We sell battery storage to homes and small businesses, and our installers now hang rack batteries on walls in improvised boxes.
We need a wall-mounted battery cabinet that houses three modules and joins them in parallel.

1. Volume is 1,000 cabinets a year. Works cost aim: €400 each, without modules.
2. Each module measures 635 x 434 x 88 mm, weighs 43 kg and gives 63 A at 51.2 V (58.4 V at most). On one 434 x 88 end it has handles, two single-pole sockets rated 100 A and a 6.3 mm earth tab. It may sit any way up except terminals down.
3. The cabinet must deliver 189 A through one full discharge, about 70 minutes.
4. It must fit a space 680 mm wide, 900 mm high and 350 mm deep.
5. Empty, it may weigh 40 kg, so that two fitters can hang it. Modules go in on site, one at a time.
6. It hangs on four M10 drop-in anchors on 560 x 760 mm, each up to 2 mm off its place, and must bear three times its loaded weight.
7. It stands outdoors in the shade: IP66.
8. Cables enter from below, through two M25 glands and one M20. The two main cables are 70 mm² with M8 lugs; the earth lug is M6.
9. Only a DIN 43668 double-bit key with a 3 mm pin may open it. The door must swing at least 110°.
10. With the door open and modules and cables in, a 12 mm test finger must reach no live metal.
11. A module must be exchangeable without tools, apart from the key.

We have laser and turret cutting, press brakes, welding, a powder line, mills, lathes and an assembly hall. Regular suppliers cover moulding, casting, stamping, forging, extrusion, plating, rubber, textiles, cable and standard parts.

The designer's answer:

**What hangs on the wall**

Three modules weigh 129 kg. With a 36 kg cabinet that makes 165 kg, or 1,620 N. The modules' centre lies 144 mm from the wall, so the upper two anchors also take a pull of 1,620 × 144 / 760 = 307 N between them. The wall bolts, the floor and whatever carries the modules need a factor of three.

**Which way the modules stand**

| Arrangement | Result at 680 x 900 x 350 |
|---|---|
| On end, terminals up, one behind another | 264 deep, 434 wide: fits, with room beside for busbars |
| On the long edge, one behind another | 635 + 31 for plugs, which a hand must reach through the opening, + two 22 mm frame edges = 710 wide: too wide |
| On end, narrow sides forward | 434 deep: too deep |

They stand on end. The depth adds up to 24 in front, 264 of modules, 10.4 for a backrest and its gap, and 1.5 of back: 300 mm. The stack sits 10 mm left of centre to give the busbars the right wall.

**A shell within 40 kg and €400**

Stainless would suit the weather, but shell and door take about 22 kg of sheet at several times the price of mild steel. I choose DC01, welded and then powder coated. At 1,000 a year, laser and brake need no press tools.

Gauge is settled by mass. Shell and door have about 1.8 m² of sheet, so 2 mm instead of 1.52 adds 1.8 × 0.48 × 7.85 = 6.8 kg. On top of 36 kg that would pass the limit.

**Sliding 43 kg over a hole in the floor**

The gland plate needs a floor opening of 500 x 130, so the floor can't carry the modules. Two square tubes, 22.2 x 2, bridge it from a cross bearer to the back. The bearer runs from side wall to side wall and sees 72 N·m as the last module slides in over it, with the stack 4.5 mm off its place. With a section modulus of 933 mm³ that is 77 MPa, and three times that is only just below S235's 235 MPa.

The frame's edge is as high as the tube, so a 1.52 mm stainless sill plate on it lies level with the runners. Side guides stand 443 apart. A module's diagonal is 442.8, so it can't wedge between them.

**Rain at the door seam**

A flat frame would let water stand against the seal. Each front edge therefore folds inward, forward and outward into a channel, and water runs down outside the seal. The lip presses a hollow EPDM gasket from 8 to 5 mm. At an estimated 0.1 N/mm over 2,656 mm it pushes with 266 N; the hinges take half of that, and each lock 67 N. A membrane breather evens the pressure.

**Hinges nobody can reach**

Outside hinges are simpler and open wider, but their pins can be attacked. I put three 5 mm pins in the rain channel, behind the door's flange. Shut, the door can rise only 10.7 mm before its lower flange meets the lip, while the pins stand 24.5 mm deep in their knuckles. The door opens 124°, where its flange meets the body's corner.

One lock in the middle would leave 400 mm of door edge free above and below. Two quarter-turn locks stand 580 apart, and their cams lap the frame by 14 mm. Two folded strips stiffen the door.

**Holding the stack without tools**

A screwed retaining bar needs a spanner. A 25 mm strap with a cam buckle draws the modules against the rear panel and lets out far enough to pass over one. Its anchors are sized for 300 N a side.

With the strap slack, a module would tip over at 7.9° (44 over 317.5), or with 28 N on its handles, and rise √(635² + 88²) − 635 = 6 mm on the way. Two hold-down rails therefore run 3 mm above the modules' outer edges, from the opening to the rear panel. They stop a module at 2.3°, from where it drops back. Pulled by its handles with 300 N, it presses them up with (300 × 662 − 422 × 44) / 88 = 2,046 N. Half of that in the middle of a 257 mm rail makes 66 N·m, or 208 MPa at a section modulus of 317 mm³. S235 yields at 235, so both rails must touch alike; a pull test has to show that they do.

Each rail hangs on two studs behind the frame's upper edge and is screwed to the rear panel. The strap rises in front of the rails to pass over the front module. That takes about 240 mm more webbing, and its tail holds 550.

**189 A through 100 A sockets**

Chaining module to module needs two sockets a pole, and these modules have one. Each module instead gets its own pair of 16 mm² leads to two copper bars. All six leads are 500 long, so that the modules share the current. A bar of 25.4 x 5 carries 189 / 127 = 1.5 A/mm² in its full section, and at most 189 / 82 = 2.3 beside a bolt hole.

The bars stand on 30 mm insulators. A clear shroud and guard enclose them; leads enter sideways through 9 mm throats.

**Pieces, materials and processes**

| Pieces | Material | Process, and what it asks |
|---|---|---|
| Body, roof, floor, door, gland plate | DC01, 1.52 | laser, brake (plate flat); 1.5 inner bends; powder, earth points masked |
| Door strips | DC01, 1.52 | laser, brake, zinc |
| Bearer, runners | S235 tube | sawn; vent holes for welding |
| Guides | S235, 4.76 | laser, brake |
| Cams, strap anchors, hold-down rails | S235, 3.04 | laser, brake, zinc; cams' ramps ground |
| Panel studs | S235 | turned |
| Hinge knuckles | S235 square bar | sawn, drilled |
| Hinge blocks | aluminium 6061-T6 | extruded, sawn, milled |
| Rear panel, busbar bracket | DX51D | laser, brake; no paint, so they earth |
| Sill plate, strikers | stainless 304 | laser; ramp ground, strikers bent |
| Lock housings | PA6-GF30 | injection moulded, drafted |
| Lock inserts | zinc | die-cast; sealing faces turned |
| Insulators | BMC | pressed round turned brass inserts |
| Busbars | copper | sawn, drilled, tinned |
| Shroud, guard | polycarbonate V0, 2 | die-cut, hot-bent |
| Gaskets | closed-cell EPDM | profile mitred; sheet die-cut |
| Straps | polyester webbing | hot-cut, sewn |
| Lock seals, label | solid EPDM, polyester film | die-cut |

Bought: fasteners, weld studs and nuts, hinge pins, buckle, breather, blanking plugs, lugs and battery plugs.

**Order of assembly**

1. Weld the shell with tubes, guides and studs; weld the door; coat both.
2. Fit gland plate, strikers, sill plate and rear panel.
3. Build the busbar unit on the bench with its leads and bolt it to the right wall. Fit hinge blocks, strap and hold-down rails.
4. Dress the door with gasket, locks and strips, lower it onto its pins wide open and connect its earth lead.
5. On site: bolt to the wall, lay the main cables, load the modules from the rear forward, fit the guard, plug in.

**Check against the brief**

| Need | Verdict |
|---|---|
| €400 | Not costed; parts and labour have to be priced before release. Coated mild steel, sheet work without press tools and standard hardware serve it |
| Three modules in parallel | Met: opening 556 x 756, 22.6 mm left between front module and door sheet |
| 189 A for one discharge | To be tested. 200 W for 4,200 s into 129 kg at 0.9 kJ/kg·K warms them about 7 K |
| 680 x 900 x 350 | Met with the door shut: 600 x 806 x 306 over locks and gland plate screws |
| 40 kg | Met as drawn: about 36 kg. The 4 kg left has to cover the door stay still to come |
| Anchors 2 mm off | Just missed: M10 in 14 mm holes leaves 2 mm, less 0.08 of powder and the holes' own tolerance. The body's wall holes must be cut larger |
| Three times the load | To be tested. The bearer comes to 231 of 235 MPa; its welds and the back sheet round the bolts need a proof load |
| IP66 | To be tested |
| Glands, M8 and M6 studs, key | Met: two 25.4 mm holes and one 20.4, M8 on each bar, M6 for earth, double-bit insert with a 3 mm pin |
| 110° | Met as drawn: 124°. The stay will catch the door earlier, but not before 110° |
| Test finger | To be tested |
| Exchange without tools | Open: plugs, earth tab and buckle release by hand, but sliding a module out under the rails has to be tried |

Weak spots, of which I accept only the last two:

- Exchanging a module takes two people. Pulled by its handles, it tips against the rails and wedges under them. With friction of about 0.25 it slides upright only if it is drawn below 44 / 0.25 = 176 mm, so they have to hold it low, by its sides. If their hands slip there, the cabinet needs a pull strap that goes round the module's foot.
- The door has no stay. Its stop works on a lever of 52 to 1, and I estimate that the flange begins to give at 35 N on the free edge. The door mustn't be left to swing in wind. A self-latching stay must catch and hold it between 110° and 124°, short of that stop; the gust it has to withstand, and its fixings on door and frame, have to be worked out.
- Cycling without a pause should stay at about 110 A until the heat is measured.
- The six lead joints on the bars can be reached only with modules and busbar unit out.

I haven't yet drawn the door stay in the model that follows. It holds up the release, because a slamming door can injure a fitter.

design.py (build123d, millimetres) builds the pieces and their assembly, and ends with product, the parts list, where each made piece names the folder of its shop programs. Its other words: bodies: what moves as one, the first standing still; joins: how the copies of a body hold; joints: a tree, each at 0 in the pose drawn; after: joints that move first; holds_by: the pair that keeps a setting, or hand, or load; lifts_off: kept on by its weight, or free to be pulled out; stops: copies that meet at the end of a range; order: each copy with the way it comes from, and how far; show: about six seconds of the product at work; stands: false if it is held, hung or bolted down; mounted: what a wall, door or bench holds; carries: the load of its use; yearly: how many are made in a year; spec: the ratings, loads, sizes and flows of such a product; turn: leaves its place by turning; drives: what moves each axis; tools: tool points with their payload; harnesses: wires and cables with their ends, holds and runs, cut to length. Part 1 of 3:

FILE: design.py
"""Wall-mount battery cabinet, 600 x 800 x 300, IP66, for three 51.2 V battery modules in parallel."""

from math import acos, atan2, degrees, hypot, radians, tan

from build123d import *


# Sheet gauges and inner bend radii
T, R = 1.52, 1.5
PANEL_T, PANEL_R = 1.9, 2
HEAVY_T, HEAVY_R = 3.04, 3.2
FOLD, SHEET_CORNER, EDGE_BREAK, DRILL_ANGLE = T + R, 5, 0.5, 118
POWDER = 0.08  # the coat on each face
CLEAR = {4: 4.5, 5: 5.5, 6: 6.6, 8: 9, 10: 11}

# Standard parts, by thread
HEX = {6: (10, 4, 5.2), 8: (13, 5.3, 6.8), 10: (16, 6.4, 8.4)}  # across flats, bolt head, nut
HEX_BLANK, HEX_CHAMFER, HEX_CHAMFER_MOST = 1.16, 0.07, 1  # the first two as shares of the size across flats
BUTTON = {4: (7.6, 2.2, 2.5), 5: (9.5, 2.75, 3), 6: (10.5, 3.3, 4)}  # head across, head high, key
BUTTON_CROWN, BUTTON_SOCKET = 1.24, 0.7  # as shares of the key and of the head's height
BUTTON_RIM, TIP_CHAMFER = 0.4, 0.6
WASHER = {6: (6.4, 12), 8: (8.4, 16)}
SEALING_RING = {4: (4.2, 7.9, 1), 10: (10.2, 15.9, 1)}  # DIN 7603 A
WASHER_T = 1.6
CONICAL = {6: (6.1, 12, 1.2), 8: (8.2, 16, 1.4)}  # NF E 25-511 spring washers, tightened flat
WASHERS = {d: WASHER_T + CONICAL[d][2] for d in CONICAL}  # a plain one under a spring washer
PITCH = {4: 0.7, 5: 0.8, 6: 1, 8: 1.25}
CLINCH_SHANK, CLINCH_BODY = (8.7, 0.9), (11, 4)  # M6: across, high
NUT_PILOT, NUT_FLANGE, NUT_CAP, NUT_TAP = (8, 1.4), (10, 3), (7, 10), 8  # closed weld nut M5: across, high
WELD_STUD, STUD_FLANGE_D, STUD_FLANGE, SHORT_STUD, MIDDLE_STUD, LONG_STUD = 6, 14, 1.5, 12, 16, 20
SHORT_BOLT, BAR_BOLT, TERMINAL_BOLT, WALL_BOLT = (6, 12), (6, 16), (8, 25), (10, 25)  # thread, length
GLAND_SCREW, HINGE_SCREW, GUARD_SCREW, MAIN_STUD = (5, 10), (4, 8), (6, 10), (8, 25)
PEG_THREAD, PEG_SHOULDER, PEG_HEAD, PEG_SLOT = (6, 9), (8, 2.5), (13, 3.1), 1.6  # DIN 923 shoulder screw: across, long

# Shell; y = 0 is the door's face
WIDTH, HEIGHT, DEPTH = 600, 800, 300
FACE_Y = 28
GASKET_T, GASKET_GAP = 8, 5  # the door's gasket, free and squeezed; flex and play ease it to about 30% on the locks' side
TUBE_W, TUBE_WALL, TUBE_R = 22.225, 2, 3  # 7/8 inch square tube
RIM, LIP, LIP_Y = TUBE_W, 8, T + GASKET_GAP  # rain channel round the opening
WALL_X, BACK_Y = WIDTH / 2 - T, DEPTH - T
WALL_HOLES = (560, 760)
WALL_HOLE = 14  # each anchor may lie 2 off its place
WALL_STOP, WALL_WASHER = (10.5, 20, 2), (10.5, 30, 2.5)  # the bolt clamps through steel: an ISO 7089 washer under an ISO 7093
WALL_SEAL, WALL_RING = (20, 30, 2.5), SEALING_RING[WALL_BOLT[0]]  # rubber round the small washer, and a soft ring under the head
WALL_STACK = WALL_STOP[2] + WALL_WASHER[2] + WALL_RING[2]

# The modules slide in over sill plate, bearer and runners, whose tops lie in one plane
VENT_D, VENT_INSET = 6, 20
RUNNER_X, RUNNER_L, RUNNER_TOP = 115, 244, T + TUBE_W
BEARER_Y, BEARER_L = BACK_Y - RUNNER_L - TUBE_W / 2, 2 * WALL_X
SILL_Y, SILL_L, SILL_W, SILL_RAMP, SILL_NOSE, SILL_CORNER = LIP_Y + FOLD, 470, 22.5, 8, 0.3, 2  # the ramp in degrees

# Gland plate under the floor
GLAND_Y, GLAND_OPENING, GLAND_BORDER, GLAND_R = 193, (500, 130), 20, 8
GLAND_PLATE = [size + 2 * GLAND_BORDER for size in GLAND_OPENING]
GLAND_STEPS = ((GLAND_OPENING[0] + GLAND_BORDER) / 5, (GLAND_OPENING[1] + GLAND_BORDER) / 2)
GLAND_SCREWS = [((i - 2.5) * GLAND_STEPS[0], j * GLAND_STEPS[1]) for i in range(6) for j in (-1, 0, 1) if j or i in (0, 5)]  # along all four sides
GLAND_FOAM, GLAND_GAP = 3, 2  # free and squeezed
GLAND_STOP = (5.3, 10, GLAND_GAP)
GLAND_GASKET_HOLE = GLAND_STOP[1] + 0.5
GLAND_X, MAIN_GLANDS, EARTH_GLAND, BREATHER_X = 230, (-42, 42), 0, -215
LARGE_GLAND, SMALL_GLAND, BREATHER_D, GLAND_PITCH = 25, 20, 40, 1.5
GLAND_PLAY, LOCKNUT_H, LOCKNUT = 0.4, 5, {SMALL_GLAND: 26, LARGE_GLAND: 32, BREATHER_D: 50}
BLANK_HEAD, BLANK_RIM, BLANK_THREAD, BLANK_WALL, BLANK_FLOOR, BLANK_SLOT = 2.5, 2.5, 10, 3, 1, (12, 2, 1.5)
BREATHER_PORT, BREATHER_CIRCLE, MEMBRANE, BREATHER_SEAM = 5, 16, 0.5, (37, 38, 1.5)

BASE = BUTTON[5][1] + T + GLAND_GAP  # the body's underside, over the gland plate's screw heads
MID = BASE + HEIGHT / 2

# Door
DOOR_W, DOOR_H, DOOR_D = WIDTH - 4, HEIGHT - 4, 23
CORNER_GAP, RELIEF = 0.2, 1.2
LABEL, LABEL_T, LABEL_AT = (196, 63, 2), 0.2, (183, 348)
GASKET_W, GASKET_WALL, GASKET_INSET = 12, 1.2, 18  # a hollow D, with its crown on the lip's flat
GASKET_FRAME = (WIDTH - 2 * GASKET_INSET, HEIGHT - 2 * GASKET_INSET)
STRIP_X, STRIP_W, STRIP_L, STRIP_SPACER = 263, 20, 750, (6.4, 10, 8)
STRIP_H = STUD_FLANGE + STRIP_SPACER[2] + T
STRIP_STUDS, STRIP_PITCH, STRIP_NOTCH = (-350, 0, 350), 25, (12, 44)

# Concealed hinges; the door lifts off when wide open, with its earth lead undone
HINGES, DOOR_OPENS = (-325, 0, 325), 117
PIN_D, PIN_L, PIN_SUNK, PIN_HOLE = 5, 50, 25, 5.1
KNUCKLE_BAR, KNUCKLE_L, KNUCKLE_BORE = 7.938, 30, (5.2, 26)  # 5/16 inch square
KNUCKLE, KNUCKLE_POINT = KNUCKLE_BAR / 2, KNUCKLE_BORE[0] / 2 / tan(radians(DRILL_ANGLE / 2))
PIVOT_X, PIVOT_Y = DOOR_W / 2 - T - KNUCKLE, 17.5
CORNER_X, CORNER_Y = WIDTH / 2 - FOLD - PIVOT_X, FACE_Y + FOLD - PIVOT_Y  # the door's flange stops on the body's corner, along its whole height
DOOR_STOP = round(degrees(atan2(CORNER_Y, CORNER_X) + acos((KNUCKLE + T + FOLD + 2 * POWDER) / hypot(CORNER_X, CORNER_Y))), 1)
BLOCK_ARM, BLOCK_HALF, SHIM = 30, 42, (PIN_D + 0.1, 7.5, 0.5)  # from the thrust face: the arm downward, and the foot both ways, behind the lip
BLOCK_FRONT, BLOCK_REAR, BLOCK_FOOT, BLOCK_NECK, BLOCK_EYE, BLOCK_RELIEF = 7.5, 8.5, 6.5, 3.5, 3.6, 0.3
BLOCK_SWING, BLOCK_STEP = 8.5, 6.4  # room round the pin, for the edge of the door's flange and for the knuckle
BLOCK_SEAT = WIDTH / 2 - RIM + T - PIVOT_X
BLOCK_PITCH = 22
BLOCK_SCREWS = [(4.5, (k - 1.5) * BLOCK_PITCH) for k in range(4)]  # astride the thrust face, 12 from the heel and next to the web's root
BLOCK_THREAD = HINGE_SCREW[0]
HINGE_SEAL = SEALING_RING[BLOCK_THREAD]

# Quarter-turn locks; along their axis 0 is the door's face, and + is inward
LOCK_X, LOCKS = -247, (290, -290)
BEZEL_W, BEZEL_END, BEZEL_H, BEZEL_T = 30, 24, 39, 4.5
BEZEL_CORNER, BEZEL_EDGE, INSERT_SUNK = 2.5, 1.2, 0.5
DRAFT, CORE_DRAFT = 1, 0.6
LOCK_SEAL, LOCK_GAP = 1.5, 1.15  # free and squeezed
LOCK_CUTOUT = (22.5, 20.2)  # the usual flatted hole of quarter-turn locks
BARREL_D, BARREL_PITCH, BARREL_FLATS, BARREL_L = 22, 1.5, 20, 18
BARREL_CHAMFER, BARREL_NUT = 0.9, 27
HEAD_BORE, SHANK_BORE, BORE_STEP, INSERT_PLAY = 16, 13, 5.5, 0.2
WAVE_D, WAVE_T, WAVE_H, WAVE_FREE = 15.4, 0.25, 0.5, 0.9  # wave washer: outside, strip, fitted and free height
ORING, ORING_AT, ORING_GROOVE = (10.5, 1.5), 9, (10.8, 2)
SQUARE, SQUARE_R, LEAD_IN = 8, 1, (0.4, 1)
INSERT_THREAD, INSERT_TAP, INSERT_DRILL = 6, 11.5, 13.5
KEY_PIN, KEY_BORE, KEY_BITS, KEY_DEPTH = 3, 8, (13.4, 3, 0.6), 7  # DIN 43668 double bit
KEY_DRAFT, CAST_R = 2, 0.3
CAM_REACH, CAM_W, CAM_HUB, CAM_CRANK = 45, 19, 13, 15.5
STRIKER_W, STRIKER_L, STRIKER_LEG, STRIKER_CORNER = 18.5, 60, 10, 2
STRIKER_T, STRIKER_R, STRIKER_DROP = 0.61, 3, 12
CAM_RISE, CAM_RAMP, RAMP_L, CAM_TURNS = FACE_Y + T + STRIKER_T - BARREL_L, (6.5, 2.6), 15, 90
STOP_R, STOP_H, STOP_ARC, STOP_PLAY = 8, 4, (105, 165), (0.3, 1)  # play: radial, and in degrees
INSERT_FACE, INSERT_SHOULDER, INSERT_END = INSERT_SUNK - LOCK_GAP - BEZEL_T, BORE_STEP - WAVE_H, BARREL_L + HEAVY_T - 0.2
HEAD_D, SHANK_D = HEAD_BORE - INSERT_PLAY, SHANK_BORE - INSERT_PLAY

# Rear panel
PANEL_W, PANEL_H, PANEL_FLANGE, PANEL_HOLE, PANEL_NOTCH, PANEL_CORNER = 550, 736, 9.5, 10, (5, 35), 12
PANEL_STUDS = [(x, z) for x in (-260, 260) for z in (-355, -30, 355)]  # the middle pair takes the strap's pull
PANEL_COLLAR, PANEL_THREAD = 8.5, 14
STUD_THREAD, COLLAR_D, STUD_RELIEF, STUD_CHAMFER = 8, 15, (6.2, 2.65), 1
PANEL_Y = BACK_Y - PANEL_COLLAR - PANEL_T

# Modules at their maker's size, without rack ears, on end, front one first
MODULE_W, MODULE_D, MODULE_H, MODULE_R = 434, 88, 635, 3
MODULE_X, MODULE_KG, MODULE_AMPS = -10, 43, 63
MODULE_YS = [PANEL_Y - MODULE_D * k for k in (2.5, 1.5, 0.5)]
STACK_Y = MODULE_YS[0] - MODULE_D / 2
HANDLE_X, HANDLE_HALF, HANDLE_H, HANDLE_W, HANDLE_T, HANDLE_R = 195, 30, 27, 10, 6, 5
BREAKER_X, BREAKER, TOGGLE_Y, TOGGLE = -120, (36, 45, 8), 6, (32, 7, 9)
LAMP_X, LAMP_D, LAMP_H = -70, 12, 2
TAB_X, TAB_FOOT, TAB = -160, (10, 3), (0.8, 6.3, 8)  # the case's earth, a DIN 46244 tab
SOCKET_X, SOCKET_Y, SOCKET_D, SOCKET_NECK, SOCKET_H, SOCKET_FLANGE, SOCKET_BASE = -20, 20, 16, 15, 12, 26, 3
PLUG_D, PLUG_H, PLUG_R, PLUG_BUTTON = 20, 28, 1.5, (5, 8, 8)
PLUG_REACH, PLUG_AXIS, PLUG_ARM, PLUG_NUT, PLUG_NUT_AT = 52, 19, 13, (16, 12), 38
PLUG_CATCH, PLUG_MOUTH, PLUG_BARB, PLUG_BORE = 4, 16.6, 15.2, 16.1

# Side guides; the bay is just wider than a module's diagonal, so that none can wedge in it
GUIDE_T, GUIDE_R, GUIDE_PLAY = 4.76, 5, 4.5
GUIDE_H, GUIDE_DROP, GUIDE_NOSE = 16, 9, 41  # above and below the runners' tops; the length that lies over sill and bearer
GUIDE_TIP_Y, GUIDE_BEND_Y, GUIDE_FLARE = 18, 76, 20  # the flare, in degrees, takes in a module that is 25 off line
GUIDE_STEP = (28, 10)  # its rear end stands on the floor and passes under the rear panel

# Hold-down rails over the modules' outer edges, between their handles and the busbar guard
RAIL_X, RAIL_GAP, RAIL_H, RAIL_LEG, RAIL_NOSE = MODULE_W / 2 - 8, 3, 25, 28, 8
RAIL_Z, RAIL_L = BASE + RUNNER_TOP + MODULE_H + RAIL_GAP, PANEL_Y - FACE_Y - T - STUD_FLANGE
RAIL_STUD_Z = BASE + HEIGHT - RIM / 2 - RAIL_Z  # the studs stand on the rear of the roof's channel
RAIL_FEET, RAIL_FOOT_Z = (44, 23), (30, 6)  # the front foot outward and the rear one inward; the front one below and above its studs
RAIL_STUDS, RAIL_SCREW = (13, 33), (-13, RAIL_H / 2)

# Strap
STRAP_Z, STRAP_W, STRAP_T, STRAP_LAP = BASE + 415, 25, 1.5, 40
STRAP_TAIL = (300, 250)  # doubled back; let out, the strap passes over a module and stays buckled
LAP_GAP, STRAP_NEWTONS = 0.1, 300  # drawn tight by hand
BAY_PLAY, STRAP_SLANT = GUIDE_PLAY + 2.5, (70, 60)  # the rear module slides in between the sewn loops; where the webbing turns in, and its radius
ANCHOR_X = MODULE_W / 2 + BAY_PLAY + STRAP_T
ANCHOR_W, ANCHOR_FOOT, ANCHOR_LEG, ANCHOR_BAR = 50, 32, 34, 8
ANCHOR_HOLES, ANCHOR_SLOT = [(21, z) for z in (-15, 15)], (5, STRAP_W + 2, 1)
LOOP_RAMP, LOOP_R, ANCHOR_LOOP, BUCKLE_LOOP = 8, 3, ANCHOR_BAR + 2, 4
BUCKLE_X, BUCKLE_BARS, BUCKLE_BAR_R, BUCKLE_PIVOT = 130, 16, 2.5, (-2, -8.5)
BUCKLE_W, BUCKLE_CHEEK, BUCKLE_T, BUCKLE_PIN, BUCKLE_OPENS = STRAP_W + 2, (43, 13, 4), 3, 3, 15
LEVER_W, LEVER_HUB, LEVER_BORE, LEVER_NOSE = BUCKLE_W - 0.4, 7, BUCKLE_PIN + 0.1, (9.6, 5)
LEVER_TAIL = [(0, -3), (10, -7), (22, -8), (22, -6), (10, -4.5), (0, 2)]

# Busbar unit on the right wall
BUS_Y, BUS_Z = 197.5, BASE + 615
BRACKET_W, BRACKET_L, BRACKET_H, BRACKET_FOOT = 155, 256, 12, 22
BRACKET_STUDS, BRACKET_HOLE = (70, 280), 7.5  # a socket reaches their nuts between the two bundles of leads
BAR_PITCH, INSULATOR_PITCH = 60, 216
INSULATOR_H, INSULATOR_WAIST, INSULATOR_SEAT, INSULATOR_R = 30, 26, 24, 1
INSULATOR_AF, INSULATOR_HEX, INSULATOR_DRAFT = 28, 10, 2
BUSH_THREAD, BUSH_D, BUSH_GROOVE = 6, 10, (8.6, 2)
BUSH_TAP, BUSH_DRILL, BUSH_FLOOR = 11, 12.5, 1
BUSH_CORE, BUSH_L = BUSH_THREAD - PITCH[BUSH_THREAD], BUSH_DRILL + BUSH_FLOOR  # 3 of solid BMC lies between the two floors
BAR_W, BAR_T, BAR_L = 25.4, 5, 240  # 1 inch flat, 1.5 A/mm2 at full current
LEAD_BOLTS, MAIN_BOLT = (-5, -40, -75), 85  # a socket reaches the main terminals over the modules and their handles
LUG_TILT, LUG_RISE = 35, 0.8
LEAD_LUG = (8, 2.5, 36, (5.5, 8.5, 22), 13)  # DIN 46235, 16 mm2: stud, palm, reach, the barrel's bore, outside and length, and the palm's width
SLEEVE_AT, SLEEVE_L, SLEEVE_WALL = 20, 25, 0.6  # heat-shrink over the crimp and the end of the insulation
GUARD_T, GUARD_R, GUARD_FRONT, GUARD_REAR, GUARD_PLAY = 2, 4, 80, 88, 0.5  # the rear panel closes the guard's back
GUARD_Z, PILLAR_ROD = GUARD_T + 2 * INSULATOR_H, 18  # the guard stands on pairs of insulators, screwed end to end
SHROUD_L, SHROUD_R, SHROUD_WINDOW = 260, 2, INSULATOR_SEAT + 2
GUARD_ENDS, GUARD_RETURN, KEYHOLE_L, KEYHOLE_PLAY = (-155, SHROUD_L / 2), 55, 13, 0.6
TIE_Y, TIE_Z, TIE_SLOTS, TIE_SLOT, BUNDLE_D = 62, 95, 10, (8, 3), 16
LEAD_SEAT, LEAD_SEAT_Z = 21, 18.5  # three leads fill it
LEAD_THROAT, THROAT_R = 9, 2  # a lead of 7.6 passes it, and a finger doesn't
MAIN_NOTCH, MAIN_NOTCH_Z = 18, INSULATOR_H + BAR_T + 9  # a main cable of 70 mm2 fills it
LEAD_L, LEAD_RISES, LEAD_BUNDLE = 500, (76, 109, 144), 110  # all six leads have this free length, so the modules share the current
LEAD_FORK = (GUARD_ENDS[1] + 22, GUARD_Z + 18)
BRACKET_X = WALL_X - STUD_FLANGE - BRACKET_H

# Earth studs
EARTH_YS, EARTH_Z, DOOR_EARTH = (110, 150), BASE + 58, (232, BASE + 130)
EARTH_LUG, EARTH_LEAD, EARTH_LOOP = (6, 1, 20, (3.6, 6, 10), 11), 275, [(110, 20, 25), (65, 10, 35)]
CASE_STUD_Z, CASE_LEAD = BASE + 680, 200  # on the left wall, one for each module


# Sketches that several pieces share


def folded(points, t, r, plane=Plane.XY):
    """The section of a sheet t thick, bent at the corners of its middle line with the inner radius (or radii) r."""
    path = [Vector(p) for p in points]
    ways = [(b - a).normalized() for a, b in zip(path, path[1:])]
    half = [Vector(-w.Y, w.X) * t / 2 for w in ways]
    radii = r if isinstance(r, list) else [r] * (len(path) - 2)
    with BuildSketch(plane) as section:
        with BuildLine():
            for side in (1, -1):
                last = path[0] + half[0] * side
                for k, radius in enumerate(radii):
                    setback = (radius + t / 2) * tan(radians(ways[k].get_angle(ways[k + 1]) / 2))
                    start = path[k + 1] - ways[k] * setback + half[k] * side
                    if (start - last).length > 1e-6:
                        Line(last, start)
                    last = path[k + 1] + ways[k + 1] * setback + half[k + 1] * side
                    TangentArc(start, last, tangent=ways[k])
                Line(last, path[-1] + half[-1] * side)
            for k in (0, -1):
                Line(path[k] + half[k], path[k] - half[k])
        make_face()
    return section.sketch


def channel(half, side):
    """The middle line of the rain channel, from its lip to the wall that stands half from the cabinet's middle."""
    corners = [(RIM - LIP, LIP_Y), (RIM - T / 2, LIP_Y), (RIM - T / 2, FACE_Y), (T / 2, FACE_Y)]
    return [(side * (half - inset), y + T / 2) for inset, y in corners]


def corner_seam():
    """The weld between a side's channel and the roof's or floor's, as distances from that side and from the roof."""
    return [(FOLD, 0), (FOLD, FOLD), (RIM - FOLD, RIM - FOLD), (RIM, RIM - FOLD)]  # drawn without the bead that fills the reliefs at the bends


def sector(inner, outer, start, end, plane):
    with BuildSketch(plane) as sketch:
        with BuildLine():
            arcs = [CenterArc((0, 0), inner, start, end - start), CenterArc((0, 0), outer, start, end - start)]
            Line(arcs[0] @ 0, arcs[1] @ 0)
            Line(arcs[0] @ 1, arcs[1] @ 1)
        make_face()
    return sketch.sketch


def groove(d, width, z):
    """The section of a turned groove about z, down to the diameter d."""
    with BuildSketch(Plane.XZ) as sketch:
        with Locations((d / 2, z)):
            Rectangle(d, width, align=(Align.MIN, Align.CENTER))
    return sketch.sketch


def bevel(d, z, wide, long):
    """The section of a lead-in on the edge of diameter d at z; + is outward and upward."""
    with BuildSketch(Plane.XZ) as sketch:
        with Locations((d / 2, z)):
            Polygon((0, 0), (wide, 0), (0, long), align=None)
    return sketch.sketch


def flatted(d, flats, plane):
    with BuildSketch(plane) as sketch:
        Circle(d / 2)
        Rectangle(flats, d, mode=Mode.INTERSECT)
    return sketch.sketch


def lock_cutout(plane):
    return flatted(*LOCK_CUTOUT, plane)


def bezel(plane):
    x, y = BEZEL_END / 2, BEZEL_H / 2
    with BuildSketch(plane) as sketch:
        with BuildLine():
            for s in (1, -1):
                ThreePointArc((s * x, -y), (s * BEZEL_W / 2, 0), (s * x, y))
                Line((-x, s * y), (x, s * y))
        make_face()
        fillet(sketch.vertices(), BEZEL_CORNER)
    return sketch.sketch


def behind_bezel(reach):
    """The room from the bezel's back, which is drafted toward both its ends, to the barrel's end."""
    low = -LOCK_GAP - reach * tan(radians(CORE_DRAFT))
    with BuildSketch(Plane.YZ) as sketch:
        Polygon((-reach, low), (0, -LOCK_GAP), (reach, low), (reach, BARREL_L), (-reach, BARREL_L), align=None)
    return sketch.sketch


def across(y):
    """The plane parallel to the door at y; it looks toward the front."""
    return Plane.XZ.offset(-y)


UP = (Align.CENTER, Align.CENTER, Align.MIN)
DOWN = (Align.CENTER, Align.CENTER, Align.MAX)
CORNERS = [(-1, -1), (-1, 1), (1, -1), (1, 1)]


# Shell


def body_blank():
    """Back and sides in one sheet, each side ending in the rain channel."""
    x, y = WIDTH / 2 - T / 2, DEPTH - T / 2
    with BuildPart() as body:
        extrude(folded([*channel(WIDTH / 2, -1), (-x, y), (x, y), *channel(WIDTH / 2, 1)[::-1]], T, R), HEIGHT / 2, both=True)
        for sx, sz in CORNERS:
            with BuildSketch(across(FACE_Y + FOLD)):
                with BuildLine():
                    Polyline([(sx * (WIDTH / 2 - u), sz * (HEIGHT / 2 - v)) for u, v in [*corner_seam(), (RIM, 0)]], close=True)
                make_face()
            extrude(amount=FACE_Y, dir=(0, -1, 0), mode=Mode.SUBTRACT)
            # the top channel drains over the ends of the upright ones
            with Locations((sx * (WIDTH / 2 - RIM), (LIP_Y + FACE_Y + T) / 2, sz * (HEIGHT - RIM + T) / 2)):
                Box(2 * FOLD, FACE_Y + T - LIP_Y - 2 * FOLD, RIM - T, mode=Mode.SUBTRACT)
        with BuildSketch(across(DEPTH)):
            with GridLocations(*WALL_HOLES, 2, 2):
                Circle(WALL_HOLE / 2)
        extrude(amount=T, mode=Mode.SUBTRACT)
    return body.part


def make_body():
    """The holes of the three hinges are drilled after folding, so that they stand in line."""
    with BuildPart() as body:
        add(body_blank())
        with BuildSketch(Plane.YZ.offset(WIDTH / 2 - RIM)):
            with Locations([(PIVOT_Y + dy, z + dz) for z in HINGES for dy, dz in BLOCK_SCREWS]):
                Circle(CLEAR[4] / 2)
        extrude(amount=T, mode=Mode.SUBTRACT)
    return body.part


def end_wall(up):
    """Roof (up = 1) or floor (-1), with its outer face at z = 0: it lies between the body's walls."""
    with BuildPart() as wall:
        line = [(y, z) for z, y in channel(0, up)] + [(BACK_Y, -up * T / 2)]
        extrude(folded(line, T, R, Plane.YZ), WALL_X, both=True)
        fillet(wall.edges().filter_by(Axis.Z).group_by(Axis.Y)[-1], R)
        for sx in (1, -1):
            with BuildSketch(across(FACE_Y + FOLD)):
                with BuildLine():
                    Polyline([(sx * (WIDTH / 2 - u), -up * v) for u, v in [(0, 0), *corner_seam(), (RIM, RIM), (0, RIM)]], close=True)
                make_face()
            extrude(amount=FACE_Y, dir=(0, -1, 0), mode=Mode.SUBTRACT)
    return wall.part


def make_roof():
    return end_wall(1)


def make_floor():
    with BuildPart() as floor:
        add(end_wall(-1))
        with BuildSketch():
            with Locations((0, GLAND_Y)):
                RectangleRounded(*GLAND_OPENING, GLAND_R)
                with Locations(GLAND_SCREWS):
                    Circle(NUT_PILOT[0] / 2)
        extrude(amount=T, mode=Mode.SUBTRACT)
    return floor.part


def vented_tube(length):
    """A square tube along y; the cross holes vent it for welding and drain it after the phosphating bath."""
    with BuildPart() as tube:
        with BuildSketch(across(length / 2)):
            RectangleRounded(TUBE_W, TUBE_W, TUBE_R)
            offset(amount=-TUBE_WALL, mode=Mode.SUBTRACT)
        extrude(amount=length)
        with BuildSketch(Plane.YZ):
            with GridLocations(length - 2 * VENT_INSET, 0, 2, 1):
                Circle(VENT_D / 2)
        extrude(amount=TUBE_W, both=True, mode=Mode.SUBTRACT)
    return tube.part


def make_bearer():
    """It lies behind the sill and takes the runners' load to both side walls."""
    return vented_tube(BEARER_L)


def make_runner():
    """It bridges the gland opening from the bearer to the back; the modules slide in on it."""
    return vented_tube(RUNNER_L)


def sill_blank():
    with BuildPart() as blank:
        with BuildSketch():
            RectangleRounded(SILL_L, SILL_W, SILL_CORNER, align=(Align.CENTER, Align.MIN))
        extrude(amount=T)
    return blank.part


def make_sill_plate():
    """A stainless threshold: it keeps the modules off the sealing lip, ramps them up to the bearer, and bears the front one's edge."""
    with BuildPart() as plate:
        add(sill_blank())
        with BuildSketch(Plane.YZ):
            Polygon((0, SILL_NOSE), ((T - SILL_NOSE) / tan(radians(SILL_RAMP)), T), (0, T), align=None)
        extrude(amount=SILL_L / 2, both=True, mode=Mode.SUBTRACT)
    return plate.part


def make_right_guide():
    """A flat on edge from the sill to the back, flared at the front; x = 0 is its guiding face, z = 0 the bearer's top."""
    h = GUIDE_T / 2
    tip, bend = Vector(h + (GUIDE_BEND_Y - GUIDE_TIP_Y) * tan(radians(GUIDE_FLARE)), GUIDE_TIP_Y), Vector(h, GUIDE_BEND_Y)
    with BuildPart() as guide:
        extrude(folded([tip, bend, (h, BACK_Y)], GUIDE_T, GUIDE_R, Plane.XY.offset(GUIDE_H)), GUIDE_H + GUIDE_DROP, dir=(0, 0, -1))
        with Locations(Plane(tip, x_dir=bend - tip)):
            Box(2 * GUIDE_NOSE, 2 * GUIDE_T, GUIDE_DROP, align=DOWN, mode=Mode.SUBTRACT)
        with Locations((h, BACK_Y, GUIDE_H)):
            Box(2 * GUIDE_T, 2 * GUIDE_STEP[0], GUIDE_STEP[1], align=DOWN, mode=Mode.SUBTRACT)
        with Locations((h, BACK_Y - GUIDE_STEP[0] / 2)):
            Box(GUIDE_T, GUIDE_STEP[0], TUBE_W, align=DOWN)
        top = guide.edges().group_by(Axis.Z)[-1].sort_by(Axis.Y)
        fillet([top[0], top[-1]], SHEET_CORNER)
    return guide.part


def make_left_guide():
    with BuildPart() as guide:
        add(make_right_guide())
        mirror(about=Plane.YZ, mode=Mode.REPLACE)
    return guide.part


def make_panel_stud():
    """An M8 stud whose collar keeps the rear panel off the back."""
    with BuildPart() as stud:
        Cylinder(COLLAR_D / 2, PANEL_COLLAR, align=UP)
        Cylinder(STUD_THREAD / 2, PANEL_COLLAR + PANEL_THREAD, align=UP)
        chamfer(stud.edges().sort_by(Axis.Z)[-1], STUD_CHAMFER)
        revolve(groove(*STUD_RELIEF, PANEL_COLLAR + STUD_RELIEF[1] / 2), Axis.Z, mode=Mode.SUBTRACT)
    return stud.part


def gland_outline(hole):
    with BuildSketch() as outline:
        RectangleRounded(*GLAND_PLATE, GLAND_R)
        with Locations(GLAND_SCREWS):
            Circle(hole / 2, mode=Mode.SUBTRACT)
    return outline.sketch


def make_gland_plate():
    """With holes for EN 62444 glands, two M25 for the main cables and one M20 for the earth, and for the breather at its other end."""
    with BuildPart() as plate:
        extrude(gland_outline(CLEAR[5]), T)
        with Locations([(GLAND_X, y) for y in MAIN_GLANDS]):
            Hole((LARGE_GLAND + GLAND_PLAY) / 2)
        with Locations((GLAND_X, EARTH_GLAND)):
            Hole((SMALL_GLAND + GLAND_PLAY) / 2)
        with Locations((BREATHER_X, 0)):
            Hole((BREATHER_D + GLAND_PLAY) / 2)
    return plate.part


def make_gland_gasket():
    with BuildPart() as gasket:
        extrude(gland_outline(GLAND_GASKET_HOLE), GLAND_FOAM)
        with BuildSketch():
            RectangleRounded(*GLAND_OPENING, GLAND_R)
        extrude(amount=GLAND_FOAM, mode=Mode.SUBTRACT)
    return gasket.part


# Door and hinges


def make_door():
    """A tray of one sheet, with the top and bottom flanges between the upright ones."""
    x, z = (DOOR_W - T) / 2, (DOOR_H - T) / 2
    with BuildPart() as door:
        extrude(folded([(-x, DOOR_D), (-x, T / 2), (x, T / 2), (x, DOOR_D)], T, R), DOOR_H / 2, both=True)
        with BuildSketch(across(T)):  # corner reliefs drawn open, as folded; the corner welds fill them
            with GridLocations(0, DOOR_H, 1, 2):
                Rectangle(DOOR_W - 2 * FOLD, 2 * FOLD)
        extrude(amount=T, mode=Mode.SUBTRACT)
        extrude(folded([(DOOR_D, -z), (T / 2, -z), (T / 2, z), (DOOR_D, z)], T, R, Plane.YZ), DOOR_W / 2 - FOLD - RELIEF, both=True)
        with BuildSketch(across(DOOR_D)):
            with GridLocations(0, 2 * z, 1, 2):
                Rectangle(DOOR_W - 2 * (T + CORNER_GAP), T)
        extrude(amount=DOOR_D - FOLD - RELIEF)
        for height in LOCKS:
            extrude(lock_cutout(across(T).shift_origin((LOCK_X, T, height))), T, mode=Mode.SUBTRACT)
    return door.part


def gasket_section():
    """A hollow D of skinned, closed-cell EPDM sponge with an adhesive back, at its free height; squeezed, it pushes with 0.1 N a mm."""
    with BuildSketch(Plane.YZ) as section:
        with Locations((0, GASKET_T - GASKET_W / 2)):
            Circle(GASKET_W / 2)
        Rectangle(GASKET_W, GASKET_T - GASKET_W / 2, align=(Align.CENTER, Align.MIN))
        Rectangle(GASKET_W, GASKET_W, align=(Align.CENTER, Align.MAX), mode=Mode.SUBTRACT)
        offset(amount=-GASKET_WALL, mode=Mode.SUBTRACT)
    return section.sketch


def gasket_length(length):
    """One side of the door's seal, mitred and bonded to the next at both ends; +y is outward."""
    with BuildPart() as gasket:
        extrude(gasket_section(), length / 2 + GASKET_W, both=True)
        for s in (-1, 1):
            split(bisect_by=Plane((s * length / 2, 0, 0), z_dir=(-s, 1, 0)))
    return gasket.part


def make_door_gasket():
    return gasket_length(GASKET_FRAME[1])


def make_door_cross_gasket():
    return gasket_length(GASKET_FRAME[0])


def make_door_strip():
    """A perforated channel, notched for the locks; both sides of the door take the same one."""
    x, y = (STRIP_W - T) / 2, STRIP_H - T / 2
    rows = range(STRIP_STUDS[0], STRIP_STUDS[-1], STRIP_PITCH)
    with BuildPart() as strip:
        extrude(folded([(-x, 0), (-x, y), (x, y), (x, 0)], T, R), STRIP_L / 2, both=True)
        with BuildSketch(across(STRIP_H)):
            with Locations([(0, z) for z in rows if all(abs(z - lock) > STRIP_NOTCH[1] / 2 + CLEAR[4] for lock in LOCKS)]):
                Circle(CLEAR[4] / 2)
            with Locations([(0, z) for z in STRIP_STUDS]):
                Circle(CLEAR[6] / 2)
            with Locations([(STRIP_W / 2, z) for z in LOCKS]):
                RectangleRounded(2 * STRIP_NOTCH[0], STRIP_NOTCH[1], SHEET_CORNER)
        extrude(amount=STRIP_H, mode=Mode.SUBTRACT)
    return strip.part


def make_label():
    with BuildPart() as label:
        with BuildSketch():
            RectangleRounded(*LABEL)
        extrude(amount=LABEL_T)
    return label.part


def make_hinge_knuckle():
    """Square bar, welded inside the door's flange; its blind, greased bore covers the pin and sheds the rain."""
    with BuildPart() as knuckle:
        Box(KNUCKLE_BAR, KNUCKLE_BAR, KNUCKLE_L, align=UP)
        Cylinder(KNUCKLE_BORE[0] / 2, KNUCKLE_BORE[1], align=UP, mode=Mode.SUBTRACT)
        with Locations((0, 0, KNUCKLE_BORE[1])):
            Cone(KNUCKLE_BORE[0] / 2, 0, KNUCKLE_POINT, align=UP, mode=Mode.SUBTRACT)
    return knuckle.part


def block_section():
    """The hinge block's extruded section: foot, arm and eye. The edge of the door's flange swings in behind the arm."""
    front, arm = -BLOCK_FRONT, -BLOCK_RELIEF
    with BuildSketch() as section:
        with Locations((BLOCK_SEAT, arm)):
            Rectangle(BLOCK_FOOT, BLOCK_REAR - arm, align=Align.MIN)
        Circle(BLOCK_SWING, mode=Mode.SUBTRACT)
        Polygon((BLOCK_SEAT, front), (-BLOCK_EYE, front), (0, -BLOCK_NECK), (0, arm), (BLOCK_SEAT, arm), align=None)
        Circle(BLOCK_EYE)
        fillet([v for v in section.vertices() if v.X < 0], EDGE_BREAK)
    return section.sketch


def make_hinge_block():
    """It stands in the rain channel on four M4 screws with threadlocker, whose play sets the door; the pin is bonded in its blind hole.
    Its foot runs on past arm and knuckle, and spreads the pull of the door at its stop along the channel's web."""
    with BuildPart() as block:
        extrude(block_section(), BLOCK_HALF, both=True)
        Box(2 * BLOCK_STEP, 2 * BLOCK_REAR, BLOCK_HALF, align=UP, mode=Mode.SUBTRACT)
        with Locations((0, 0, -BLOCK_ARM)):
            Box(2 * BLOCK_STEP, 2 * BLOCK_REAR, BLOCK_HALF - BLOCK_ARM, align=DOWN, mode=Mode.SUBTRACT)
        Hole(PIN_HOLE / 2, PIN_SUNK)
        with Locations(Plane.YZ.offset(BLOCK_SEAT)):
            with Locations(BLOCK_SCREWS):
                Cylinder(BLOCK_THREAD / 2, BLOCK_FOOT, align=UP, mode=Mode.SUBTRACT)
    return block.part


# Locks


def make_lock_housing():
    """Bezel and flatted, threaded barrel; the wave washer bears on the step of its bore, and the lug on its end stops the cam."""
    front, slope = -LOCK_GAP - BEZEL_T, tan(radians(CORE_DRAFT))
    with BuildPart() as housing:
        extrude(bezel(Plane.XY.offset(-LOCK_GAP)), BEZEL_T, dir=(0, 0, -1))
        draft(housing.faces().filter_by(Plane.XY, reverse=True), Plane((0, 0, -LOCK_GAP), z_dir=(0, 0, -1)), DRAFT)
        fillet(housing.edges().group_by(Axis.Z)[0], BEZEL_EDGE)
        extrude(behind_bezel(BEZEL_H), BEZEL_W, both=True, mode=Mode.SUBTRACT)
        extrude(flatted(BARREL_D, BARREL_FLATS, Plane.XY.offset(front)), BARREL_L - front)
        fillet([edge for edge in housing.edges(Select.NEW) if front < edge.center().Z - BEZEL_EDGE < 0], EDGE_BREAK)
        revolve(bevel(BARREL_D, BARREL_L, -BARREL_CHAMFER, -BARREL_CHAMFER), Axis.Z, mode=Mode.SUBTRACT)
        extrude(sector(STOP_R, BARREL_FLATS / 2, *STOP_ARC, Plane.XY.offset(BARREL_L)), STOP_H, dir=(0, 0, 1))
        for bore, start, end in ((HEAD_BORE, front, BORE_STEP), (SHANK_BORE, BORE_STEP, BARREL_L)):
            with Locations((0, 0, start)):
                Cone(bore / 2 + slope * (end - start), bore / 2, end - start, align=UP, mode=Mode.SUBTRACT)
        revolve(bevel(SHANK_BORE, BORE_STEP, *LEAD_IN), Axis.Z, mode=Mode.SUBTRACT)
        chamfer(housing.faces().sort_by(Axis.Z)[0].inner_wires()[0].edges(), EDGE_BREAK)
        for radius, z in ((HEAD_BORE / 2, BORE_STEP), (STOP_R, BARREL_L)):
            fillet(housing.edges().sort_by_distance(Vector(radius, 0, z).rotate(Axis.Z, sum(STOP_ARC) / 2))[0], CAST_R)
    return housing.part


def lock_insert_blank(stock):
    """Head with keyhole, shank and square, with that much stock on the faces that are turned."""
    face, lean = Plane.XY.offset(INSERT_FACE), KEY_DEPTH * tan(radians(KEY_DRAFT))
    with BuildPart() as blank:
        with Locations(face):
            Cylinder(HEAD_D / 2, INSERT_SHOULDER + stock - INSERT_FACE, align=UP)
            Cylinder(SHANK_D / 2 + stock, BARREL_L - INSERT_FACE, align=UP)
        chamfer(blank.edges().sort_by(Axis.Z)[0], EDGE_BREAK)
        with BuildSketch(Plane.XY.offset(BARREL_L)):
            RectangleRounded(SQUARE, SQUARE, SQUARE_R)
        extrude(amount=INSERT_END - BARREL_L, taper=DRAFT)
        with BuildSketch(face):
            RectangleRounded(*KEY_BITS)
        extrude(amount=KEY_DEPTH, taper=KEY_DRAFT, mode=Mode.SUBTRACT)
        with Locations(face):
            Cone(KEY_BORE / 2 + lean, KEY_BORE / 2, KEY_DEPTH, align=UP, mode=Mode.SUBTRACT)
            Cone(KEY_PIN / 2 - lean, KEY_PIN / 2, KEY_DEPTH, align=UP)
        key_floor, cam_seat = (blank.faces().filter_by(Plane.XY).sort_by_distance((0, 0, z))[0] for z in (INSERT_FACE + KEY_DEPTH, BARREL_L - HEAVY_T))
        fillet(key_floor.edges() + cam_seat.inner_wires()[0].edges(), CAST_R)
    return blank.part


def make_lock_insert():
    """Its face takes the DIN 43668 double-bit key with a 3 mm pin; its square drives the cam."""
    with BuildPart() as insert:
        add(lock_insert_blank(0))
        revolve(bevel(SHANK_D, BARREL_L, -LEAD_IN[0], -LEAD_IN[1]), Axis.Z, mode=Mode.SUBTRACT)
        revolve(groove(*ORING_GROOVE, ORING_AT), Axis.Z, mode=Mode.SUBTRACT)
        with Locations((0, 0, INSERT_END)):
            Cylinder(INSERT_THREAD / 2, INSERT_TAP, align=DOWN, mode=Mode.SUBTRACT)
            Cylinder((INSERT_THREAD - PITCH[INSERT_THREAD]) / 2, INSERT_DRILL, align=DOWN, mode=Mode.SUBTRACT)
    return insert.part


def make_lock_seal():
    with BuildPart() as seal:
        extrude(bezel(Plane.XY), LOCK_SEAL, dir=(0, 0, 1))
        extrude(lock_cutout(Plane.XY), LOCK_SEAL, mode=Mode.SUBTRACT)
    return seal.part


def cam_blank():
    """Cranked at 45 degrees to reach behind the body's face; the housing's lug runs in the notch of its hub."""
    z = HEAVY_T / 2
    line = [(-CAM_HUB, z), (CAM_CRANK, z), (CAM_CRANK + CAM_RISE, CAM_RISE + z), (CAM_REACH, CAM_RISE + z)]
    with BuildPart() as blank:
        extrude(folded(line, HEAVY_T, HEAVY_R, Plane.XZ), CAM_HUB, both=True)
        with BuildSketch() as outline:
            Rectangle(CAM_REACH, CAM_W, align=(Align.MIN, Align.CENTER))
            fillet(outline.vertices().group_by(Axis.X)[-1], SHEET_CORNER)
            Circle(CAM_HUB)
            RectangleRounded(SQUARE + INSERT_PLAY, SQUARE + INSERT_PLAY, SQUARE_R, mode=Mode.SUBTRACT)
        extrude(amount=CAM_RISE + HEAVY_T, mode=Mode.INTERSECT)
        notch = sector(STOP_R - STOP_PLAY[0], CAM_CRANK, STOP_ARC[0] - STOP_PLAY[1], STOP_ARC[1] + CAM_TURNS + STOP_PLAY[1], Plane.XY)
        extrude(notch, HEAVY_T, both=True, mode=Mode.SUBTRACT)
    return blank.part


def make_cam():
    """Ramps on the leading edge and the tip draw the door onto its gasket.
    Ramps, hub, striker, and the insert's shoulder, shank and O-ring get silicone grease at assembly, which keeps the key under 3 N m."""
    with BuildPart() as cam:
        add(cam_blank())
        for plane, edge in ((Plane.YZ.offset(CAM_REACH), CAM_W / 2), (Plane.XZ, CAM_REACH)):
            with BuildSketch(plane):
                Polygon((edge - CAM_RAMP[0], CAM_RISE), (edge, CAM_RISE), (edge, CAM_RISE + CAM_RAMP[1]), align=None)
            extrude(amount=RAMP_L, both=True, mode=Mode.SUBTRACT)
    return cam.part


def make_striker():
    """A stainless angle on the frame's rear edge; its bend leads the cam in, and it keeps the cam's whole sweep off the powder."""
    h = STRIKER_T / 2
    with BuildPart() as striker:
        extrude(folded([(-h, -STRIKER_LEG), (-h, h), (STRIKER_W, h)], STRIKER_T, STRIKER_R, Plane.XZ), STRIKER_L / 2, both=True)
        fillet(striker.edges().filter_by(Axis.Z).group_by(Axis.X)[-1] + striker.edges().filter_by(Axis.X).group_by(Axis.Z)[0], STRIKER_CORNER)
    return striker.part


# Rear panel and strap


def make_rear_panel():
    """The modules' backrest; its notched, rounded corners let the wall bolts' washers and a socket pass."""
    x = (PANEL_W - PANEL_T) / 2
    with BuildPart() as panel:
        extrude(folded([(-x, PANEL_FLANGE), (-x, PANEL_T / 2), (x, PANEL_T / 2), (x, PANEL_FLANGE)], PANEL_T, PANEL_R), PANEL_H / 2, both=True)
        with BuildSketch(across(PANEL_FLANGE)):
            with Locations(PANEL_STUDS):
                Circle(PANEL_HOLE / 2)
            with GridLocations(PANEL_W, PANEL_H, 2, 2):
                Rectangle(2 * PANEL_NOTCH[0], 2 * PANEL_NOTCH[1])
            with Locations([(MODULE_X + s * (ANCHOR_X + dx), STRAP_Z - MID + dz) for s in (-1, 1) for dx, dz in ANCHOR_HOLES]):
                Circle(CLINCH_SHANK[0] / 2)
            with Locations([(MODULE_X + s * (RAIL_X + RAIL_SCREW[0]), RAIL_Z - MID + RAIL_SCREW[1]) for s in (-1, 1)]):
                Circle(CLINCH_SHANK[0] / 2)
        extrude(amount=PANEL_FLANGE, mode=Mode.SUBTRACT)
        ends = panel.edges().filter_by(Axis.Y).group_by(Axis.Z)
        fillet(ends[0] + ends[-1], PANEL_CORNER)
    return panel.part


def make_right_rail():
    """It stops a tipping module's rear edge before the module can go over.
    Its front foot is lifted onto two studs, whose shanks take the push in its notches; a ring spanner reaches their nuts under the roof."""
    h, bend, top = HEAVY_T / 2, HEAVY_T + HEAVY_R + EDGE_BREAK, RAIL_STUD_Z + RAIL_FOOT_Z[1]
    line = [(RAIL_FEET[0], h - RAIL_L), (0, h - RAIL_L), (0, -h), (-RAIL_FEET[1], -h)]
    with BuildPart() as rail:
        extrude(folded(line, HEAVY_T, HEAVY_R), top, dir=(0, 0, 1))
        with Locations((0, RAIL_LEG - RAIL_L, RAIL_H)):
            Box(4 * RAIL_FEET[0], RAIL_L, top, align=(Align.CENTER, Align.MIN, Align.MIN), mode=Mode.SUBTRACT)
        with Locations((0, -RAIL_L, 0)):
            Box(4 * RAIL_FEET[0], bend, RAIL_STUD_Z - RAIL_FOOT_Z[0], align=(Align.CENTER, Align.MIN, Align.MIN), mode=Mode.SUBTRACT)
        fillet(rail.edges().sort_by_distance((0, RAIL_LEG - RAIL_L, RAIL_H))[0], SHEET_CORNER)
        chamfer(rail.edges().filter_by(Axis.X).group_by(Axis.Z)[0].sort_by(Axis.Y)[0], RAIL_NOSE)
        ends = rail.edges().filter_by(Axis.Y).group_by(Axis.X)
        fillet(ends[0] + ends[-1], SHEET_CORNER)
        with BuildSketch(across(HEAVY_T - RAIL_L)):
            for x in RAIL_STUDS:
                SlotCenterPoint((x, top), (x, RAIL_STUD_Z), CLEAR[6])
        extrude(amount=HEAVY_T, mode=Mode.SUBTRACT)
        with BuildSketch(Plane.XZ):
            with Locations(RAIL_SCREW):
                Circle(CLEAR[6] / 2)
        extrude(amount=HEAVY_T, mode=Mode.SUBTRACT)
    return rail.part


def make_left_rail():
    with BuildPart() as rail:
        add(make_right_rail())
        mirror(about=Plane.YZ, mode=Mode.REPLACE)
    return rail.part


def make_strap_anchor():
    h = HEAVY_T / 2
    with BuildPart() as anchor:
        extrude(folded([(ANCHOR_FOOT, -h), (h, -h), (h, -ANCHOR_LEG)], HEAVY_T, HEAVY_R), ANCHOR_W / 2, both=True)
        fillet(anchor.edges().filter_by(Axis.Y).group_by(Axis.X)[-1] + anchor.edges().filter_by(Axis.X).group_by(Axis.Y)[0], SHEET_CORNER)
        with BuildSketch(Plane.XZ):
            with Locations(ANCHOR_HOLES):
                Circle(CLEAR[6] / 2)
        with BuildSketch(Plane.YZ):
            with Locations((ANCHOR_BAR - ANCHOR_LEG, 0)):
                RectangleRounded(*ANCHOR_SLOT, align=(Align.MIN, Align.CENTER))
        extrude(amount=HEAVY_T, mode=Mode.SUBTRACT)
    return anchor.part


def sewn_loop(bar, straight):
    """A strap's end, turned round a bar of that thickness and sewn back on itself: (back along the strap, off it), from the free end."""
    wide, lap, turn = bar + STRAP_T, STRAP_T + LAP_GAP, -(bar + STRAP_T) / 2
    line = [(straight + LOOP_RAMP + STRAP_LAP, lap), (straight + LOOP_RAMP, lap), (straight, wide), (turn, wide), (turn, 0)]
    return line, [LOOP_R, LOOP_R, bar / 2, bar / 2]


def strap(side, end, end_radii):
    """Webbing from the anchor on that side, round the stack's front corner, to the buckle; the origin is the middle of the stack's face."""
    x, slot = MODULE_W / 2 + STRAP_T / 2, PANEL_Y - STACK_Y - ANCHOR_LEG + ANCHOR_BAR
    bar = BUCKLE_X - MODULE_X + side * BUCKLE_BARS
    loop, radii = sewn_loop(HEAVY_T, ANCHOR_LOOP)
    line = [(side * (x + BAY_PLAY + off), slot - back) for back, off in [*loop, (STRAP_SLANT[0], 0)]] + [(side * x, -STRAP_T / 2)]
    line += [(bar + side * back, -STRAP_T / 2 - off) for back, off in end[::-1]]
    with BuildPart() as webbing:
        extrude(folded(line, STRAP_T, [*radii, STRAP_SLANT[1], MODULE_R, *end_radii[::-1]]), STRAP_W / 2, both=True)
    return webbing.part


def make_long_strap():
    """It is drawn tight round one, two or three modules, each as soon as it stands."""
    turn, (out, back) = BUCKLE_BAR_R + STRAP_T / 2, STRAP_TAIL
    doubled = 2 * turn + 3 * STRAP_T
    tail = [(out - back, doubled), (out, doubled), (out, 2 * turn), (-turn, 2 * turn), (-turn, 0)]
    return strap(-1, tail, [STRAP_T] * 2 + [BUCKLE_BAR_R] * 2)


def make_short_strap():
    return strap(1, *sewn_loop(2 * BUCKLE_BAR_R, BUCKLE_LOOP))


# Busbar unit; its pieces lie with x toward the door, y up, and z away from the wall


def tie_slots():
    """They leave two bridges for the leads' cable ties."""
    with BuildSketch() as slots:
        with Locations((-TIE_Y, TIE_Z), (TIE_Y, TIE_Z)):
            with GridLocations(TIE_SLOTS, 0, 2, 1):
                SlotOverall(*TIE_SLOT, rotation=90)
    return slots.sketch


def make_busbar_bracket():
    y, foot = (BRACKET_L - T) / 2, BRACKET_L / 2 + BRACKET_FOOT
    low, high = T / 2, BRACKET_H - T / 2
    with BuildPart() as bracket:
        extrude(folded([(-foot, low), (-y, low), (-y, high), (y, high), (y, low), (foot, low)], T, R, Plane.YZ), BRACKET_W / 2, both=True)
        ends = bracket.edges().filter_by(Axis.Z).group_by(Axis.Y)
        fillet(ends[0] + ends[-1], SHEET_CORNER)
        with BuildSketch():
            with GridLocations(*BRACKET_STUDS, 2, 2):
                Circle(BRACKET_HOLE / 2)
            with GridLocations(BAR_PITCH / 2, INSULATOR_PITCH, 3, 2):
                Circle(CLEAR[6] / 2)
            add(tie_slots())
        extrude(amount=BRACKET_H, mode=Mode.SUBTRACT)
    return bracket.part


def bush_blank():
    """Knurled, with a groove that keys it in the moulding."""
    with BuildPart() as blank:
        Cylinder(BUSH_D / 2, BUSH_L, align=UP)
        revolve(groove(*BUSH_GROOVE, BUSH_L / 2), Axis.Z, mode=Mode.SUBTRACT)
    return blank.part


def make_insulator_bush():
    """A blind M6 insert: its floor keeps the BMC out of the thread, and the moulding pressure on it shuts the mouth against the mould."""
    with BuildPart() as bush:
        add(bush_blank())
        Cylinder(BUSH_CORE / 2, BUSH_DRILL, align=UP, mode=Mode.SUBTRACT)
        Cylinder(BUSH_THREAD / 2, BUSH_TAP, align=UP, mode=Mode.SUBTRACT)
    return bush.part


def make_insulator():
    """A standoff with a spanner hexagon at its parting line and a bush in each end."""
    middle = Plane.XY.offset(INSULATOR_H / 2)
    with BuildPart() as insulator:
        with BuildSketch(middle):
            RegularPolygon(INSULATOR_AF / 2, 6, major_radius=False, rotation=30)
        extrude(amount=-INSULATOR_HEX / 2, taper=INSULATOR_DRAFT)
        Cone(INSULATOR_SEAT / 2, INSULATOR_WAIST / 2, INSULATOR_H / 2, align=UP)
        fillet(insulator.edges().sort_by(Axis.Z)[0], INSULATOR_R)
        add(bush_blank(), mode=Mode.SUBTRACT)
        mirror(about=middle)
    return insulator.part


def make_busbar():
    """Three M8 holes for the module leads, and above them the seat of the main terminal's stud, for a DIN 46235 lug M8."""
    with BuildPart() as bar:
        with BuildSketch():
            Rectangle(BAR_W, BAR_L)
            with GridLocations(0, INSULATOR_PITCH, 1, 2):
                Circle(CLEAR[6] / 2, mode=Mode.SUBTRACT)
            with Locations([(0, y) for y in LEAD_BOLTS]):
                Circle(CLEAR[8] / 2, mode=Mode.SUBTRACT)
            with Locations((0, MAIN_BOLT)):
                Circle(MAIN_STUD[0] / 2, mode=Mode.SUBTRACT)
        extrude(amount=BAR_T)
    return bar.part

def make_busbar_shroud():
    """It lines the bracket, clamped under the guard's pillars, and its two walls close the guard's ends against a finger.
    The finished leads slip sideways into the upper wall's keyhole notches, whose mouths guard and rear panel then cover;
    the main cables lie in the lower wall's notches."""
    y, low, high = (SHROUD_L - GUARD_T) / 2, GUARD_T / 2, GUARD_Z - GUARD_PLAY
    with BuildPart() as shroud:
        section = folded([(-y, high), (-y, low), (y, low), (y, high)], GUARD_T, SHROUD_R, Plane.YZ.offset(-GUARD_REAR))
        extrude(section, GUARD_REAR + GUARD_FRONT - GUARD_PLAY, dir=(1, 0, 0))
        fillet(shroud.edges().filter_by(Axis.Y).group_by(Axis.Z)[-1], GUARD_R)
        with BuildSketch():
            with GridLocations(BAR_PITCH, INSULATOR_PITCH, 2, 2):
                Circle(SHROUD_WINDOW / 2)
            with GridLocations(0, INSULATOR_PITCH, 1, 2):
                Circle(CLEAR[6] / 2)
            add(tie_slots())
        extrude(amount=GUARD_T, mode=Mode.SUBTRACT)
        with BuildSketch(across(SHROUD_L / 2)):
            with Locations((0, LEAD_SEAT_Z)):
                with PolarLocations(TIE_Y, 2):
                    Circle(LEAD_SEAT / 2)
                    Rectangle(GUARD_REAR - TIE_Y, LEAD_THROAT, align=(Align.MIN, Align.CENTER))
        with BuildSketch(across(GUARD_T - SHROUD_L / 2)):
            for x in (-TIE_Y, TIE_Y):
                SlotCenterPoint((x, high), (x, MAIN_NOTCH_Z), MAIN_NOTCH)
        extrude(amount=GUARD_T, mode=Mode.SUBTRACT)
        corners = shroud.edges().filter_by(Axis.Y).group_by(Axis.Y)[-1].group_by(lambda edge: round(abs(edge.center().Z - LEAD_SEAT_Z), 2))
        fillet(corners.group(LEAD_THROAT / 2), THROAT_R)
    return shroud.part


def make_busbar_guard():
    """It comes off with the modules in place: its one screw lies above them, and its keyhole slides forward off the peg."""
    x, z = GUARD_FRONT + GUARD_T / 2, GUARD_T / 2
    with BuildPart() as guard:
        section = folded([(-GUARD_REAR, z), (x, z), (x, -GUARD_RETURN)], GUARD_T, GUARD_R, across(GUARD_ENDS[0]))
        extrude(section, GUARD_ENDS[1] - GUARD_ENDS[0], dir=(0, 1, 0))
        fillet(guard.edges().filter_by(Axis.Z).group_by(Axis.X)[0] + guard.edges().filter_by(Axis.X).group_by(Axis.Z)[0], SHEET_CORNER)
        with BuildSketch():
            with Locations((0, INSULATOR_PITCH / 2)):
                Circle(CLEAR[6] / 2)
            with Locations((-KEYHOLE_L / 2, -INSULATOR_PITCH / 2)):
                SlotCenterToCenter(KEYHOLE_L, PEG_SHOULDER[0] + KEYHOLE_PLAY)
            with Locations((-KEYHOLE_L, -INSULATOR_PITCH / 2)):
                Circle((PEG_HEAD[0] + KEYHOLE_PLAY) / 2)
        extrude(amount=GUARD_T, mode=Mode.SUBTRACT)
    return guard.part


# Bought parts


def make_ring(bore, outside, thick):
    with BuildPart() as ring:
        Cylinder(outside / 2, thick, align=UP)
        Hole(bore / 2)
    return ring.part
